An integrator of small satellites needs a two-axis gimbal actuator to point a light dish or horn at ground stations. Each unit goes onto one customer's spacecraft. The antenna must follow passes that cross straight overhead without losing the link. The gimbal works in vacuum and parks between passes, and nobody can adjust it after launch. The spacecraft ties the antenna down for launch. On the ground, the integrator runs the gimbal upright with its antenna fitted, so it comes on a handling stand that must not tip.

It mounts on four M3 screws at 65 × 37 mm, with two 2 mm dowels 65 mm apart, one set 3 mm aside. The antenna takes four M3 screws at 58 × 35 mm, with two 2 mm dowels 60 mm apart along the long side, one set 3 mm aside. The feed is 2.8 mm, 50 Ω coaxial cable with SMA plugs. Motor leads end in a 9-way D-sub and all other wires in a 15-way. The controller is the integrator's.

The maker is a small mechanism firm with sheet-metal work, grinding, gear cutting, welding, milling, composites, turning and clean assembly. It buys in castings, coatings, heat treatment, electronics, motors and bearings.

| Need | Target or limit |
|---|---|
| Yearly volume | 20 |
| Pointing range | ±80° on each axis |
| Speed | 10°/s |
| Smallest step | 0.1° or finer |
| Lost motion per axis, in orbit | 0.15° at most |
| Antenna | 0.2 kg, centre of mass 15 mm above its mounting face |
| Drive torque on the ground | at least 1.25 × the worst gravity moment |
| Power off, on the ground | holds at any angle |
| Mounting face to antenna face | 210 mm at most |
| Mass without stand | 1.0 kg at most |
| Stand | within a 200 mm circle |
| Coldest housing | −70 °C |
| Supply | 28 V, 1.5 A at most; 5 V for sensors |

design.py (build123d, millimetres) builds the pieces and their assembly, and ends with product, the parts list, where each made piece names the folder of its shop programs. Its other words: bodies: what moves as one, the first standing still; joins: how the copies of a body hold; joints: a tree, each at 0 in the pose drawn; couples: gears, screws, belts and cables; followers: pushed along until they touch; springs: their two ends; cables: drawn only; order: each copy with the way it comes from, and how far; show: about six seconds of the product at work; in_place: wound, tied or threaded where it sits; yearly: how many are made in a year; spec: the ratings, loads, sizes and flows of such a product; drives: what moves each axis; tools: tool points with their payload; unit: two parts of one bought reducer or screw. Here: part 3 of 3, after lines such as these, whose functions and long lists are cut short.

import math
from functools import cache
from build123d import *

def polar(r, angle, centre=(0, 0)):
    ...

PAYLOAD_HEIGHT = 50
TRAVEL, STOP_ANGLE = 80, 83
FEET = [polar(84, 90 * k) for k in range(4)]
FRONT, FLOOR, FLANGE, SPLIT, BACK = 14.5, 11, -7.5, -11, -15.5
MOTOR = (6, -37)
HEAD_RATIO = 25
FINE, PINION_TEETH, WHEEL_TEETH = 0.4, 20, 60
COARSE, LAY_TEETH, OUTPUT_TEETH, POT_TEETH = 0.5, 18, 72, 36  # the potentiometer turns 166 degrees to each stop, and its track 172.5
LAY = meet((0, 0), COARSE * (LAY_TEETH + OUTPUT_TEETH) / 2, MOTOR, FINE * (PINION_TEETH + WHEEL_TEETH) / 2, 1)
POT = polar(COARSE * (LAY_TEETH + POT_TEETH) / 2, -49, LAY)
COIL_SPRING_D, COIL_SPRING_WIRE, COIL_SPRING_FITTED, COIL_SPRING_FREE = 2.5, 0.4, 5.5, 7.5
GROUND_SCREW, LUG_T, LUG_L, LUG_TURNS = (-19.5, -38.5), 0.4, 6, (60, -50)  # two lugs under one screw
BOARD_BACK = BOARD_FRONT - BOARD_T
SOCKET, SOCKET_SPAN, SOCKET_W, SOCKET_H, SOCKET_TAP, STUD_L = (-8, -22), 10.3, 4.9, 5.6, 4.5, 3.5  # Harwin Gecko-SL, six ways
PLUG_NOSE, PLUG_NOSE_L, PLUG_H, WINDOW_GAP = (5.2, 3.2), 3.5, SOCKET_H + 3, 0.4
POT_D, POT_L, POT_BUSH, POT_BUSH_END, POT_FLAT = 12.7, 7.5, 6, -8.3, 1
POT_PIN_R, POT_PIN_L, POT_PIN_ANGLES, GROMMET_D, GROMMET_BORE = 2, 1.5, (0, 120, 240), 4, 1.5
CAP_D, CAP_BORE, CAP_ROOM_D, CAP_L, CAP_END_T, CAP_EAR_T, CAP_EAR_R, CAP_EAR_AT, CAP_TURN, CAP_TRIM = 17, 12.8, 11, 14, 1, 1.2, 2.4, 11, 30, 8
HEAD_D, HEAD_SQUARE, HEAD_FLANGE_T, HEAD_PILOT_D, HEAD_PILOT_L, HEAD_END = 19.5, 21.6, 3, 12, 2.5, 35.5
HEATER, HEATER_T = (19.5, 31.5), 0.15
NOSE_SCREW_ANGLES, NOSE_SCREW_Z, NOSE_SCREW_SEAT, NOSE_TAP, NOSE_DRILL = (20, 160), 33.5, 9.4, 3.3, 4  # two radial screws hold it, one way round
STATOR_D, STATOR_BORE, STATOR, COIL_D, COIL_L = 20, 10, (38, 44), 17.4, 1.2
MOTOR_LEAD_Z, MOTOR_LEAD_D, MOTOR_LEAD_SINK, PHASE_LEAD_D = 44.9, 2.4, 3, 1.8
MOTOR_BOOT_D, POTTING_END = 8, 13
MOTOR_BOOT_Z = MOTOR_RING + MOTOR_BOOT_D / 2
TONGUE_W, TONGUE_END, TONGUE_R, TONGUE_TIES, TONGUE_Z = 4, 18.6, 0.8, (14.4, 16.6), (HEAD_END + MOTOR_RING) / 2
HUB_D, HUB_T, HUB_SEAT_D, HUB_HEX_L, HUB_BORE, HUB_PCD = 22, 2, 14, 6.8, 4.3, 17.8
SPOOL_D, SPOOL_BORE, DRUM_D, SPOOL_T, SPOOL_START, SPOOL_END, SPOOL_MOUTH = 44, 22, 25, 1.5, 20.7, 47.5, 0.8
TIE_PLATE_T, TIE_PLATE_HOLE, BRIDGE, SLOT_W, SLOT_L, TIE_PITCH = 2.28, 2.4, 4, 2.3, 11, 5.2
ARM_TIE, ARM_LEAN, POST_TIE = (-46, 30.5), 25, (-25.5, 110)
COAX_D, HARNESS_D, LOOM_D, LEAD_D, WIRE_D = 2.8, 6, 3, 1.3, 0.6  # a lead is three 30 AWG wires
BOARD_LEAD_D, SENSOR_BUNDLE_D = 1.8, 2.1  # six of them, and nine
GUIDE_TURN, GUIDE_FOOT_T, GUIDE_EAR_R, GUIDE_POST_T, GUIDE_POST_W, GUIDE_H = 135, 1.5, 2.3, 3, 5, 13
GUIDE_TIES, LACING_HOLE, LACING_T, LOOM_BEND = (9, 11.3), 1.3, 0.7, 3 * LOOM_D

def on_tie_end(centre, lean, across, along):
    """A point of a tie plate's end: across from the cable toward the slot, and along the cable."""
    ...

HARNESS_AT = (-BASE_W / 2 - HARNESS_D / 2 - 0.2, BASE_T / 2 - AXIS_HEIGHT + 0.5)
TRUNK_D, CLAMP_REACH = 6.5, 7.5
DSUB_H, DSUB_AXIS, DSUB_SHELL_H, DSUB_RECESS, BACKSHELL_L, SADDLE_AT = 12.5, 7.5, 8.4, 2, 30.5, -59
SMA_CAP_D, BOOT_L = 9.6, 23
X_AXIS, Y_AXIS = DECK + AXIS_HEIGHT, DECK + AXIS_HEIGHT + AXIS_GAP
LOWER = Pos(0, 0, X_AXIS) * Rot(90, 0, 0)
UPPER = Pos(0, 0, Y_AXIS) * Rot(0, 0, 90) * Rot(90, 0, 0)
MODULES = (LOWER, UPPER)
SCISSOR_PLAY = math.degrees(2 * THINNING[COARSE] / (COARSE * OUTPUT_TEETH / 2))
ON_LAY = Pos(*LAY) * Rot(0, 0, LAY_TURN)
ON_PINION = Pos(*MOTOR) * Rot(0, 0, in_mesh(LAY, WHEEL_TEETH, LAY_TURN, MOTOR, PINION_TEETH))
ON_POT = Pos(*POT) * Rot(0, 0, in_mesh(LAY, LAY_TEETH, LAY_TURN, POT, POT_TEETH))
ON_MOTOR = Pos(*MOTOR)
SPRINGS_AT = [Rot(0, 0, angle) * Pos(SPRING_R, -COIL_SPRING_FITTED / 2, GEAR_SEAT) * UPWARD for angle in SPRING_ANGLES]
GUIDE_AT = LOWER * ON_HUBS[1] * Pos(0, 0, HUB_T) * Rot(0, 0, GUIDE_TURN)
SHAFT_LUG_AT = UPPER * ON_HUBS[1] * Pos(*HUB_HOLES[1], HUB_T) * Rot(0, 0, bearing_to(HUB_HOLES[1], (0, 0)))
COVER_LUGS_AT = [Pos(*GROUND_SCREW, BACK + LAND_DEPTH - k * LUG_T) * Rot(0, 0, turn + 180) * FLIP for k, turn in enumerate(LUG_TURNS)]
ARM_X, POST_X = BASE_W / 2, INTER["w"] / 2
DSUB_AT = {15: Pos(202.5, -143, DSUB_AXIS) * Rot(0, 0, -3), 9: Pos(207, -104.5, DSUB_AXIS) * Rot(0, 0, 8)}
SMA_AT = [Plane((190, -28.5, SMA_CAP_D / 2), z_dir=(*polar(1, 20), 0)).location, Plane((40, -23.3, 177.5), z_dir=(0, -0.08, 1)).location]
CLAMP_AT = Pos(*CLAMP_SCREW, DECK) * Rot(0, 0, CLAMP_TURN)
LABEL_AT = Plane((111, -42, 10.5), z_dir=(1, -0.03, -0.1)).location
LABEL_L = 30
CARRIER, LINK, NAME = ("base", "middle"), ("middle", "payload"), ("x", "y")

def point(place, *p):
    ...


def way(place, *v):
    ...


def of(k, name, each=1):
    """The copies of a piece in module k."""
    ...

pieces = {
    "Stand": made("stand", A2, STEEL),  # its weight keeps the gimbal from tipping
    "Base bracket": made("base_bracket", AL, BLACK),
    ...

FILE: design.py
# Copies a module, by what they move with
FIXED = {"Base bracket": 1, "Mounting screw": 4, "Mounting washer": 4, "Mounting dowel": 2, "Gear housing": 1, "Saddle screw": 4, "Housing dowel": 4,
         "Stop pin": 1, "Vent plug": 1, "Purge plug": 2, "Housing cover": 1, "Cover screw": 7, "Output bearing outer ring": 2, "Thrust ring": 1, "Preload spring": 1,
         "Bearing retainer": 1, "Retainer screw": 3, "Layshaft bearing outer ring": 2, "Gearhead case": 1, "Gearhead screw": 4, "Foil heater": 1, "Thermistor": 1,
         "Motor body": 1, "Motor nose screw": 2, "Stator": 1, "Motor bearing outer ring": 2, "Motor wave washer": 1, "Motor cap": 1, "Motor screw": 4, "Potentiometer": 1,
         "Potentiometer cap": 1, "Potentiometer cap screw": 2, "Sensor board": 1, "Standoff": 2, "Standoff screw": 2, "Board screw": 2, "Grommet": 1,
         "Harness socket": 1, "Socket nut": 2, "Socket gasket": 1, "Harness plug": 1, "Jackscrew": 2, "Thread insert": 4, "Cover ground lug": 2, "Ground screw": 1,
         "Layshaft cap": 1, "Lead potting": 1, "Motor tie": 2}
OUTPUT = {"Output shaft": 1, "Output gear": 1, "Scissor spring": 2, "Gear screw": 4, "Gear pin": 1, "Home magnet": 1, "Output bearing inner ring": 2, "Output hub": 1,
          "Rear hub": 1, "Hub shim": 1, "Hub dowel": 2, "Hub screw": 8, "Tie bolt": 1, "Tie bolt washer": 1, "Conical washer": 1, "Spool": 1, "Spool screw": 2}
SPINDLES = {"layshaft": (LAY, {"Layshaft": 1, "Layshaft wheel": 1, "Wheel pin": 1, "Layshaft bearing inner ring": 2, "Layshaft shim": 1}),
            "pinion": (MOTOR, {"Gearhead output": 1, "Motor pinion": 1, "Pinion pin": 1}),
            "rotor": (MOTOR, {"Rotor shaft": 1, "Rotor magnet": 1, "Gearhead sun": 1, "Motor bearing inner ring": 2}),
            "potentiometer": (POT, {"Potentiometer shaft": 1, "Potentiometer gear": 1, "Set screw": 1})}
EACH = {**FIXED, **OUTPUT, "Scissor gear": 1, **{name: n for _, group in SPINDLES.values() for name, n in group.items()}}
BRACKETS = ("Interaxis bracket-1", "Payload bracket-1")
INTER_INSERT_COPIES, PAYLOAD_INSERT_COPIES = ["Thread insert-9", "Thread insert-10"], [f"Thread insert-{n}" for n in range(11, 15)]
STAND_INSERT_COPY, FACE_INSERT_COPIES = "Thread insert-15", of(0, "Payload insert", 4)
SMA_PIECES = ("SMA body", "SMA nut", "SMA dust cap", "SMA boot")


def every(k, group):
    return [copy for name, n in group.items() for copy in of(k, name, n)]


bodies = {"base": ["Stand-1"] + every(0, FIXED),
          "middle": [BRACKETS[0], "Tie post-1", "Tie plate screw-3", "Tie plate screw-4", "Coax tie-3", "Coax tie-4", "Waist tie-1", "Waist tie-2"]
          + ["Loom guide-1"] + of(0, "Loom guide screw", 2) + of(0, "Loom tie", 2) + INTER_INSERT_COPIES + every(0, OUTPUT) + every(1, FIXED),
          "payload": [BRACKETS[1], "Spool tie-1", "Shaft ground lug-1", "Shaft lug screw-1"] + PAYLOAD_INSERT_COPIES + FACE_INSERT_COPIES
          + [f"{name}-2" for name in SMA_PIECES] + every(1, OUTPUT),
          **{f"{NAME[k]} scissor": of(k, "Scissor gear") for k in (0, 1)},
          **{f"{NAME[k]} {spindle}": every(k, group) for k in (0, 1) for spindle, (_, group) in SPINDLES.items()}}


def module_joins(k):
    # Glue on a thread is thread locker. Every other screw has it too, unlisted; the motor screws get 0.04 N m at most
    # The inner rings of the motor's bearings are a push fit, size on size, held by shoulders
    c = lambda name: of(k, name, EACH[name])
    pairs = [("Gear pin", "Output shaft", "press"), ("Gear pin", "Output gear", "press"),
             ("Home magnet", "Output gear", "glue"), ("Layshaft cap", "Gear housing", "glue"), ("Wheel pin", "Layshaft", "press"), ("Wheel pin", "Layshaft wheel", "press"),
             ("Pinion pin", "Gearhead output", "press"), ("Pinion pin", "Motor pinion", "press"), ("Housing dowel", "Gear housing", "glue"),
             ("Stop pin", "Gear housing", "press"), ("Vent plug", "Gear housing", "glue"), ("Stator", "Motor body", "glue"),
             ("Rotor magnet", "Rotor shaft", "glue"), ("Gearhead sun", "Rotor shaft", "glue"), ("Motor bearing inner ring", "Rotor shaft", "press"),
             ("Foil heater", "Gearhead case", "glue"), ("Thermistor", "Foil heater", "glue"),
             ("Tie bolt", "Rear hub", "glue"), ("Set screw", "Potentiometer gear", "glue"), ("Potentiometer", "Potentiometer cap", "glue"),
             ("Grommet", "Potentiometer cap", "snap"), ("Purge plug", "Gear housing", "glue"), ("Thread insert", "Base bracket", "glue"),
             ("Harness socket", "Sensor board", "solder"), ("Socket gasket", "Sensor board", "glue"),
             ("Lead potting", "Motor body", "glue"), ("Motor tie", "Motor body", "tie")]
    return [[copy, c(b)[0], how] for a, b, how in pairs for copy in c(a)] + [
        *[[copy, ("Stand-1", BRACKETS[0])[k], "glue"] for copy in c("Mounting dowel")],
        *[[copy, BRACKETS[k], "glue"] for copy in (INTER_INSERT_COPIES, PAYLOAD_INSERT_COPIES + FACE_INSERT_COPIES)[k] + c("Hub dowel")],
        [f"SMA boot-{k + 1}", f"SMA body-{k + 1}", "crimp"],  # shrunk on with heat
        [f"SMA dust cap-{k + 1}", f"SMA nut-{k + 1}", "press"],
        *[[copy, c("Base bracket")[0], "tie"] for copy in of(0, ("Foot tie", "Waist tie")[k], 2)],
        *[[copy, ("Tie arm-1", "Tie post-1")[k], "tie"] for copy in of(k, "Coax tie", 2)]]

def module_steps(k):
    """Builds module k aside, with its bracket, hubs and spool. All teeth are greased as they go in. The shaft goes in with its key flat up and its
    scissor gear wound and pinned, and the pin is then drawn. Layshaft shim, thrust ring and hub shim are each sized from a dry fit.
    Grease keeps the rear layshaft bearing in the cover, and the journal slides into it.
    With the bracket at zero, the potentiometer's cap is turned until it reads mid-track."""
    c, n = lambda name: of(k, name, EACH[name]), NAME[k]
    front, rear, above, below, right, left = [way(MODULES[k], *v) for v in ((0, 0, 1), (0, 0, -1), (0, 1, 0), (0, -1, 0), (1, 0, 0), (-1, 0, 0))]
    put = lambda copies, side, travel=45: {"put": copies, "from": side, "travel": travel}
    first = lambda *copies: {"put": list(copies)}
    group = lambda name, *steps: {"group": f"{n} {name}", "steps": list(steps)}
    built = lambda name: [f"@{n} {name}"]
    bearing = lambda name, i: [c(f"{name} bearing inner ring")[i], c(f"{name} bearing outer ring")[i]]
    across = lambda place: way(MODULES[k] * place, 1, 0, 0)
    return [
        group("shaft set", first(*c("Output shaft")), put(c("Scissor gear"), rear), put(c("Scissor spring"), rear), put(c("Output gear"), rear),
              put(c("Gear pin"), rear), put(c("Gear screw"), rear), put(c("Home magnet"), rear)),
        group("layshaft set", first(*c("Layshaft")), put(c("Layshaft wheel"), front), put(c("Wheel pin"), across(ON_LAY), 15)),
        group("rotor set", first(*c("Rotor shaft")), put(c("Rotor magnet"), front)),
        group("motor", first(*c("Motor body")), put(bearing("Motor", 0), front), put(c("Stator"), front), put(built("rotor set"), front),
              put(bearing("Motor", 1), front), put(c("Motor wave washer"), front), put(c("Motor cap"), front), put(c("Motor screw"), front), put(c("Gearhead sun"), rear)),
        group("gearhead", first(*c("Gearhead case"), *c("Gearhead output")), put(c("Motor pinion"), rear), put(c("Pinion pin"), across(ON_PINION), 15),
              put(c("Foil heater"), front), put(c("Thermistor"), above, 10)),
        group("board set", first(*c("Sensor board")), put(c("Harness socket"), rear), put(c("Socket nut"), front), put(c("Socket gasket"), rear)),
        group("cap set", first(*c("Potentiometer cap")), put(c("Grommet"), rear), put(c("Potentiometer") + c("Potentiometer shaft"), front)),
        group("cover set", first(*c("Housing cover")), put(bearing("Layshaft", 1), front), put(built("cap set"), rear), put(c("Potentiometer cap screw"), rear),
              put(c("Potentiometer gear"), front), put(c("Set screw"), across(ON_POT), 15)),
        group("feet", first(*c("Base bracket")), put(c("Thread insert"), right, 10)),
        group("yoke", first(BRACKETS[k]), put(c("Hub dowel")[:1], front, 10), put(c("Hub dowel")[1:], rear, 10),
              *([put(PAYLOAD_INSERT_COPIES[:2], right, 10), put(PAYLOAD_INSERT_COPIES[2:], left, 10), put(FACE_INSERT_COPIES, above, 10)] if k
                else [put(INTER_INSERT_COPIES, right, 10), put(of(1, "Mounting dowel", 2), above, 10)])),
        group("module", first(*c("Gear housing")), put(c("Housing dowel")[:2], rear), put(c("Housing dowel")[2:], below), put(c("Stop pin") + c("Vent plug"), front),
              put(c("Purge plug")[:1], right, 5), put(c("Purge plug")[1:], left, 5),
              put(bearing("Output", 0), rear), put(bearing("Layshaft", 0), rear), put(c("Standoff"), rear), put(c("Standoff screw"), front),
              put(built("gearhead"), front), put(c("Gearhead screw"), front), put(built("motor"), front),
              *[put([screw], across(Rot(0, 0, angle)), 8) for screw, angle in zip(c("Motor nose screw"), NOSE_SCREW_ANGLES)],
              put(built("layshaft set"), rear), put(built("shaft set"), rear), put(c("Layshaft shim"), rear),
              put(built("board set"), rear), put(c("Board screw"), rear), put(built("cover set"), rear), put(c("Cover screw"), front), put(c("Layshaft cap"), front),
              put(bearing("Output", 1), rear), put(c("Thrust ring"), rear), put(c("Preload spring"), rear), put(c("Bearing retainer"), rear), put(c("Retainer screw"), rear),
              put(built("feet"), below), put(c("Saddle screw"), below), put(built("yoke"), above, 60),
              put(c("Output hub"), front), put(c("Hub shim"), rear), put(c("Rear hub"), rear),
              put(c("Tie bolt washer"), front), put(c("Conical washer"), front), put(c("Tie bolt"), front, 55),
              put(c("Hub screw")[:4], front), put(c("Hub screw")[4:], rear),
              *[put([copy], rear) for copy in c("Cover ground lug") + c("Ground screw") + c("Harness plug")], put(c("Jackscrew"), rear),
              *[put(copies, rear) for copies in ((["Loom guide-1"], of(0, "Loom guide screw", 2)), (["Shaft ground lug-1"], ["Shaft lug screw-1"]))[k]],
              put(c("Spool"), front), put(c("Spool screw"), front)),
        put(built("module"), above, 100), put(c("Mounting washer"), above, 8), put(c("Mounting screw"), above, 14)]


def plug_steps(name, place):
    return [{"put": [f"{name} backshell-1", f"{name} plug-1"], "from": [0, 0, 1], "travel": 30}, {"put": [f"{name} plug cap-1"], "from": way(place, 1, 0, 0), "travel": 12}]


def sma_steps(k):
    along, (body, nut, cap, boot) = way(SMA_AT[k], 0, 0, 1), [f"{name}-{k + 1}" for name in SMA_PIECES]
    return [{"group": f"SMA plug {k + 1}", "steps": [{"put": [body, nut]}, {"put": [boot], "from": [-v for v in along], "travel": 12}, {"put": [cap], "from": along, "travel": 12}]},
            {"put": [f"@SMA plug {k + 1}"], "from": [0, 0, 1], "travel": 60}]


def route(*spans):
    """A cable's way through (body, points), each point with the direction of the run there."""
    stops = [(body, Vector(p)) for body, points in spans for p in points]
    legs = [b - a for (_, a), (_, b) in zip(stops, stops[1:])]
    ways = [a.normalized() * b.length + b.normalized() * a.length for a, b in zip(legs, legs[1:])]
    ways = [legs[0], *ways, legs[-1]]
    return [[body, [round(v, 2) for v in p], [round(v, 3) for v in w.normalized()]] for (body, p), w in zip(stops, ways)]


def coil(place, r, angles, z0, z1, centre=(0, 0)):
    return [point(place, *polar(r, a, centre), z0 + (z1 - z0) * n / (len(angles) - 1)) for n, a in enumerate(angles)]


def through_ties(x, centre, lean):
    return [(x + TIE_PLATE_T + COAX_D / 2 + 0.03, *on_tie_end(centre, lean, 0, s)) for s in (-5, 0, 5)]


def along_feet(k, levels):
    return [point(MODULES[k], *HARNESS_AT, z) for z in levels]


def into_plug(ways):
    return [point(DSUB_AT[ways], x, 0, 0) for x in (SADDLE_AT - 8, SADDLE_AT, -BACKSHELL_L, -DSUB_RECESS - 7)]


def lead(k, d, finish, points):
    return {"d": d, "finish": finish, "through": route((CARRIER[k], points))}


def in_module(k, *points):
    return [point(MODULES[k], *p) for p in points]


def out_of_lug(place):
    return [point(place, x, 0, 0.9) for x in (LUG_L - 2, LUG_L)]


def sensor_leads(k, onward):
    """Three wires from the potentiometer's pins through the grommet, their lead to the harness, and the board's six wires beside it.
    Angle and home have no contact in common on the gimbal."""
    tip, outside = BACK - POT_L - POT_PIN_L, BACK - CAP_L - 1
    wires = [[(*polar(r, angle, POT), z) for r, z in ((POT_PIN_R, tip + 0.5), (POT_PIN_R, tip), (0.35, BACK - CAP_L + CAP_END_T + 0.3), (0.35, outside))] for angle in POT_PIN_ANGLES]
    loop = in_module(k, (*POT, outside), (*POT, outside - 1), (13.6, -32, -36.5), (7.3, -33, -37.5), (-1, -35, -34), (-8.5, -38, -30.5))
    bend = in_module(k, *[(*SOCKET, BOARD_BACK - PLUG_H - z) for z in (0, 2.5)], (-8.4, -23.8, -26), (-9.4, -28, -27.8), (-11.5, -35, -28))
    return [*[lead(k, WIRE_D, "white plastic", in_module(k, *wire)) for wire in wires], lead(k, LEAD_D, "white plastic", loop + onward[:1]),
            lead(k, BOARD_LEAD_D, "white plastic", bend + onward[:1]), lead(k, SENSOR_BUNDLE_D, "white plastic", onward)]


def chassis_lead(k, lug, onward):
    return lead(k, 0.9, "white plastic", out_of_lug(MODULES[k] * COVER_LUGS_AT[lug]) + onward)


def on_tongue(k, *reaches):
    return [point(MODULES[k] * ON_MOTOR, -x, 0, MOTOR_BOOT_Z) for x in reaches]


def motor_leads(k, sleeve, onward):
    """The four phase wires in a sleeve, with slack inside the shell; the heater's two wires wound on the gearhead, and the thermistor's pair."""
    m, r = MODULES[k] * ON_MOTOR, HEAD_D / 2 + 0.6
    past_tongue = [point(m, -TONGUE_END, 2.5, HEAD_END - 3), sleeve]
    return [lead(k, PHASE_LEAD_D, "black rubber", [point(m, -x, 0, MOTOR_LEAD_Z) for x in (COIL_D / 2, POTTING_END, TONGUE_END)]),
            *[lead(k, 0.8, ("#a3340f plastic", "#f07818 plastic")[k], coil(m, r, range(90, 90 + 2 * 360 + 46, 45), z, z + 5.5) + past_tongue) for z in (24.3, 25.6)],
            lead(k, LEAD_D, "white plastic", coil(m, r + 0.3, (95, 130, 165), HEATER[0] + 2, HEATER[0] + 3) + past_tongue + onward)]


LOWER_COIL = coil(LOWER, 17.5, range(20, 1056, 45), 43.5, 26)
UPPER_COIL = coil(UPPER, 17.5, range(140, -851, -45), 25, SPOOL_END - SPOOL_T - COAX_D / 2)
# The loom comes down the rear leg and bends onto the X axis, where it is laced. Both ends of the free loop keep their place, and 80 mm of it share the twist
LOOM_ON_GUIDE = [point(GUIDE_AT, x + LOOM_BEND, 0, z + LOOM_BEND + LOOM_D / 2 + 0.1)
                 for x, z in [(3, -LOOM_BEND)] + [polar(LOOM_BEND, angle) for angle in range(270, 179, -15)]]
LOOM_LOOP = [point(GUIDE_AT, 0, 0, GUIDE_H)] + [(-2.6, 44.7, 60.5), (-9, 48.5, 56.5), (-19, 48, 49), (-29, 44, 39.5), (-36, 38, 28), (-39.2, 30, 17)]
SLEEVING = "#33343a rubber"
SPLIT_AT, MERGE_AT, BRANCH_AT = (-24, -96, 13.3), (-40.5, -30.5, 15.5), (-20.5, -40.3, 23.8)
WAIST_BRANCH = (38.7, -23.8, 109.2)
FOOT_END, WAIST_END = [point(m, *HARNESS_AT, -22) for m in MODULES]
WAIST_LOOP = [(-32.5, -26, 102.6), (-33.6, -32.3, 100.4), (-31.3, -37.5, 98.9), (-26.5, -39.7, 99.7), WAIST_END]
CHASSIS_CURL = [(-13.8, -45.4, -18.3), (-13.5, -47, -22.5), (-16.5, -47.3, -27.3)]
# Electrics. The controller is outside; it fuses each rail. Its stop circuit takes the 28 V off the motor drivers and shorts each phase.
#   28 V, 1.0 A: 9-way plug, 26 AWG. X motor phases A and B on pins 1-4, Y motor on 6-9, each from a current-limited
#     H-bridge at 0.25 A; pin 5 is the screen. There are no brakes. Unpowered, the motors' detent holds 0.9 N m through 300:1 without
#     counting friction, 1.5 times what the payload asks on the ground; an axis knocked out of its detent sinks at 10 degrees a second
#     on its shorted phases. With current it holds 3 N m. For launch the spacecraft ties its antenna down.
#   28 V, 0.2 A: 15-way plug, 28 AWG. X and Y heaters on pins 1 and 2, return on 3. Each pin feeds a gearhead's 2 W foil and its sensor board's 0.7 W
#     resistors, and is switched on, parked or working, while either thermistor of that module reads under -25 C. A board loses 0.012 W/K, so with
#     the housing at -70 C it can be lifted by 59 K: the Hall switch (-40 C) and the socket and plug (-65 C) stay within their ratings.
#   5 V, 30 mA: 15-way plug, pins 4 and 5, 30 AWG, spliced in the harness to both sensor boards and both potentiometers. Home switches on 6 and 7,
#     wipers on 8 and 9, gearhead thermistors on 10 and 11 with their return on 14, board thermistors on 12 and 13.
#   Chassis: pin 15 runs to the X cover's second lug. The loom's braid runs from its first lug to the Y cover's second, and a strap from the Y cover's
#     first to the payload bracket's rear hub. The lugs' lands and the faces between cover, housing, base bracket, brackets, hubs and the mounting
#     face are masked from the anodise and conversion coated.
#   The X module's leads join the trunk on the stand. The Y module's meet at the waist and cross X in the pale braided loom, 30 AWG.
cables = [
    {"d": COAX_D, "finish": "#e6dade plastic", "through": route(
        ("base", [point(SMA_AT[0], 0, 0, z) for z in (0.9, -10, -BOOT_L - 1)] + [(154, -40, 6.5)] + [point(LABEL_AT, 0, 0, z) for z in (LABEL_L + 1, LABEL_L / 2, -1)]
         + [(88, -40, 12.5), (66, -36, 12), (50, -36.5, 14), (42, -40.5, 20)] + through_ties(ARM_X, ARM_TIE, ARM_LEAN) + [(37.5, -50, 42), (32.5, -50, 49), (21.5, -44, 64)] + LOWER_COIL[1:12]),
        ("middle", LOWER_COIL[13:] + [(20, -25.5, 66), (25, -25.5, 86)] + through_ties(POST_X, POST_TIE, 0) + [(25.7, -24, 126), (25.3, -20, 144)] + UPPER_COIL[:12]),
        ("payload", UPPER_COIL[13:] + [(42.5, -18.3, 144.5)] + [point(SMA_AT[1], 0, 0, z) for z in (-BOOT_L - 1, -10, 0.9)]))},
    {"d": HARNESS_D, "finish": SLEEVING, "through": route(("middle", along_feet(1, (-22, -11.5, 0, 12)) + [(23, -38.3, 102), (32.8, -31.8, 105), WAIST_BRANCH]))},
    {"d": MOTOR_BOOT_D, "finish": SLEEVING, "through": route(("middle", [WAIST_BRANCH, (41.5, -18, 111.8)] + on_tongue(1, TONGUE_END, TONGUE_TIES[0], POTTING_END)))},
    {"d": MOTOR_BOOT_D, "finish": SLEEVING, "through": route(("base", on_tongue(0, POTTING_END, TONGUE_TIES[0], TONGUE_END + 1)))},
    {"d": LOOM_D, "finish": "#c9c5c4 plastic", "through": route(
        ("middle", [WAIST_BRANCH, (36.5, -14, 106), (33, -3, 102.3), (31, 6, 101), (28, 13, 99.5), (24.5, 18, 94), (21.7, 23.8, 85), (15, 26.8, 77)] + LOOM_ON_GUIDE),
        ("base", LOOM_LOOP + [FOOT_END]))},
    {"d": HARNESS_D, "finish": SLEEVING, "through": route(("base", along_feet(0, (-22, -11.5, 0, 12)) + [(-39.6, -21, 14.5), MERGE_AT]))},
    *[{"d": TRUNK_D, "finish": SLEEVING, "through": route(("base", points))} for points in (
        on_tongue(0, TONGUE_TIES[1], TONGUE_END + 1) + [(-17, -41.8, 24.6), BRANCH_AT], [BRANCH_AT, (-27, -35.3, 21.3), (-33.5, -31.3, 18), MERGE_AT],
        [MERGE_AT] + [point(CLAMP_AT, -CLAMP_REACH, y, TRUNK_D / 2 + 0.7) for y in (3, -3)] + [(-51, -48, 14), (-46, -61, 14), (-32.5, -83, 14), SPLIT_AT])],
    {"d": HARNESS_D, "finish": SLEEVING, "through": route(
        ("base", [SPLIT_AT, (-12, -111, 9), (9, -119, 8), (33, -118, 5), (62, -117.5, 4), (92, -118, 4), (117, -116, 5)] + into_plug(9)))},
    {"d": HARNESS_D, "finish": SLEEVING, "through": route(
        ("base", [SPLIT_AT, (-15, -111, 5), (-1, -124, 3.5), (19, -133, 3.1), (42, -136.5, 3.1), (71, -136, 3.1), (98, -134.5, 3.5), (120, -137, 6)] + into_plug(15)))},
    {"d": 8.5, "finish": SLEEVING, "through": route(("base", [(120, -137, 6)] + [point(DSUB_AT[15], SADDLE_AT - x, 0, 0) for x in (8, 3)]))},
    {"d": 7.5, "finish": SLEEVING, "through": route(("base", [(107, -117, 4.5), (117, -116, 5)] + [point(DSUB_AT[9], SADDLE_AT - x, 0, 0) for x in (8, 3)]))},
    *sensor_leads(0, [(-15.5, 29, 21), (-23, 30.5, 18), (-31, 30.5, 16.5), (-37, 27.3, 15), FOOT_END]),
    *sensor_leads(1, [(-28.3, -14.5, 108.5), (-29.5, -19, 104.3), *WAIST_LOOP]),
    chassis_lead(0, 1, in_module(0, *CHASSIS_CURL, (-24, -47, -30), (-33, -47.5, -28.5)) + [FOOT_END]),
    chassis_lead(0, 0, [(-15, 18, 32), (-15, 22.5, 33.3), (-20, 28, 31), (-29, 33, 26), (-35.5, 33.5, 21.5), LOOM_LOOP[-1]]),
    chassis_lead(1, 1, in_module(1, *CHASSIS_CURL) + WAIST_LOOP),
    *motor_leads(0, BRANCH_AT, []), *motor_leads(1, (36, -22, 111.5), [(35, -29.5, 109.3), (31, -35, 107), (25.5, -38.3, 105.2), (19, -39.5, 103.5)]),
    {"d": 0.8, "finish": "copper", "through": route(  # the strap bridges the Y bearings, and crosses on their axis
        ("middle", out_of_lug(UPPER * COVER_LUGS_AT[0]) + in_module(1, (-14.5, -30.7, -17.3), (-10, -28.7, -20.5), (-3.5, -26, -24.5), (0.5, -19.5, -30),
                                                                    (1.7, -12, -35.5), (1.2, -6, -37.5), (0.3, -1.5, -35.5), (0, 0, -31.8))),
        ("payload", [point(SHAFT_LUG_AT, HUB_PCD / 2 - x, 0, z) for x, z in ((0, 4), (0.9, 1.8))] + out_of_lug(SHAFT_LUG_AT)[::-1]))},
]

product = {
    "name": "Two-axis X/Y spacecraft antenna gimbal",
    "yearly": 20,
    "pieces": pieces,
    "bodies": bodies,
    "joins": module_joins(0) + module_joins(1) + [[f"Rubber foot-{n + 1}", "Stand-1", "glue"] for n in range(len(FEET))]
    + [[copy, "Loom guide-1", "tie"] for copy in of(0, "Loom tie", 2)] + [[STAND_INSERT_COPY, "Stand-1", "glue"]]
    + [["Spool tie-1", "Spool-2", "tie"], ["Motor plug cap-1", "Motor plug-1", "press"], ["Signal plug cap-1", "Signal plug-1", "press"]],
    "joints": [joint for k, m in enumerate(MODULES) for joint in (
        {"name": NAME[k], "type": "hinge", "on": CARRIER[k], "moves": LINK[k], "at": point(m, 0, 0, 0), "axis": way(m, 0, 0, 1), "range": [-TRAVEL, TRAVEL]},
        {"name": f"{NAME[k]} scissor", "type": "hinge", "on": LINK[k], "moves": f"{NAME[k]} scissor", "at": point(m, 0, 0, 0), "axis": way(m, 0, 0, 1),
         "range": [-SCISSOR_PLAY, 0]},
        *[{"name": f"{NAME[k]} {spindle}", "type": "hinge", "on": CARRIER[k], "moves": f"{NAME[k]} {spindle}", "at": point(m, *centre, 0), "axis": way(m, 0, 0, 1)}
          for spindle, (centre, _) in SPINDLES.items()])],
    "couples": [couple for k, n in enumerate(NAME) for couple in (
        {"follows": f"{n} layshaft", "drive": n, "ratio": -OUTPUT_TEETH / LAY_TEETH, "between": of(k, "Layshaft") + of(k, "Output gear")},
        {"follows": f"{n} pinion", "drive": f"{n} layshaft", "ratio": -WHEEL_TEETH / PINION_TEETH, "between": of(k, "Motor pinion") + of(k, "Layshaft wheel")},
        {"follows": f"{n} rotor", "drive": f"{n} pinion", "ratio": HEAD_RATIO, "between": of(k, "Gearhead sun") + of(k, "Gearhead output"), "unit": True},
        {"follows": f"{n} potentiometer", "drive": f"{n} layshaft", "ratio": -LAY_TEETH / POT_TEETH, "between": of(k, "Potentiometer gear") + of(k, "Layshaft")})],
    "followers": [{"joint": f"{n} scissor", "between": of(k, "Scissor gear") + of(k, "Layshaft"), "toward": 1} for k, n in enumerate(NAME)],
    "springs": [{"copy": copy, "from": [LINK[k], point(m * place, 0, 0, 0)], "to": [f"{NAME[k]} scissor", point(m * place, 0, 0, COIL_SPRING_FITTED)]}
                for k, m in enumerate(MODULES) for copy, place in zip(of(k, "Scissor spring", 2), SPRINGS_AT)],
    # 4.5 mN m running and 5.5 mN m at pull-out, x 300 x 0.7; 200 steps a second. The lugs meet the stop pin 3 degrees past each end of the range
    "drives": [{"joint": n, "by": of(k, "Stator") + of(k, "Rotor magnet"), "rated": 0.94, "peak": 1.15, "speed": 10, "brake": False} for k, n in enumerate(NAME)],
    "tools": [{"on": BRACKETS[1], "at": [0, 0, Y_AXIS + PAYLOAD_HEIGHT + 15], "payload_kg": 0.2}],
    "cables": cables,
    "order": [
        {"put": ["Stand-1"]},
        {"put": [f"Rubber foot-{n + 1}" for n in range(len(FEET))], "from": [0, 0, -1], "travel": 10},
        {"put": of(0, "Mounting dowel", 2) + [STAND_INSERT_COPY], "from": [0, 0, 1], "travel": 10},
        *module_steps(0), *module_steps(1),
        {"put": ["Tie arm-1", "Tie post-1"], "from": [1, 0, 0], "travel": 30},
        {"put": of(0, "Tie plate screw", 4), "from": [1, 0, 0], "travel": 10},
        *sma_steps(0), *sma_steps(1),
        {"put": ["Marker sleeve-1"], "from": [0, 0, 1], "travel": 20},  # threaded on the cable before its plug
        {"put": of(0, "Coax tie", 4) + of(0, "Foot tie", 2) + of(0, "Waist tie", 2) + of(0, "Loom tie", 2) + of(0, "Motor tie", 4) + ["Spool tie-1"], "in_place": "tied"},
        {"put": of(0, "Lead potting", 2), "in_place": "poured"},
        *[{"put": [copy], "from": [0, 0, 1], "travel": 15} for copy in ("P-clamp-1", "Mounting washer-9", "Clamp screw-1")],
        *plug_steps("Motor", DSUB_AT[9]), *plug_steps("Signal", DSUB_AT[15])],
    "show": [{"move": {"x": -60, "y": 45}, "seconds": 1.5}, {"move": {"x": 0, "y": 20}, "seconds": 1.2},
             {"move": {"x": 60, "y": -50}, "seconds": 1.8}, {"move": {"x": 0, "y": 0}, "seconds": 1.5}],
    "spec": {"grams": 720 + 1650, "volts": 28, "hot": {copy: 40 for copy in of(0, "Foil heater", 2)}},
}
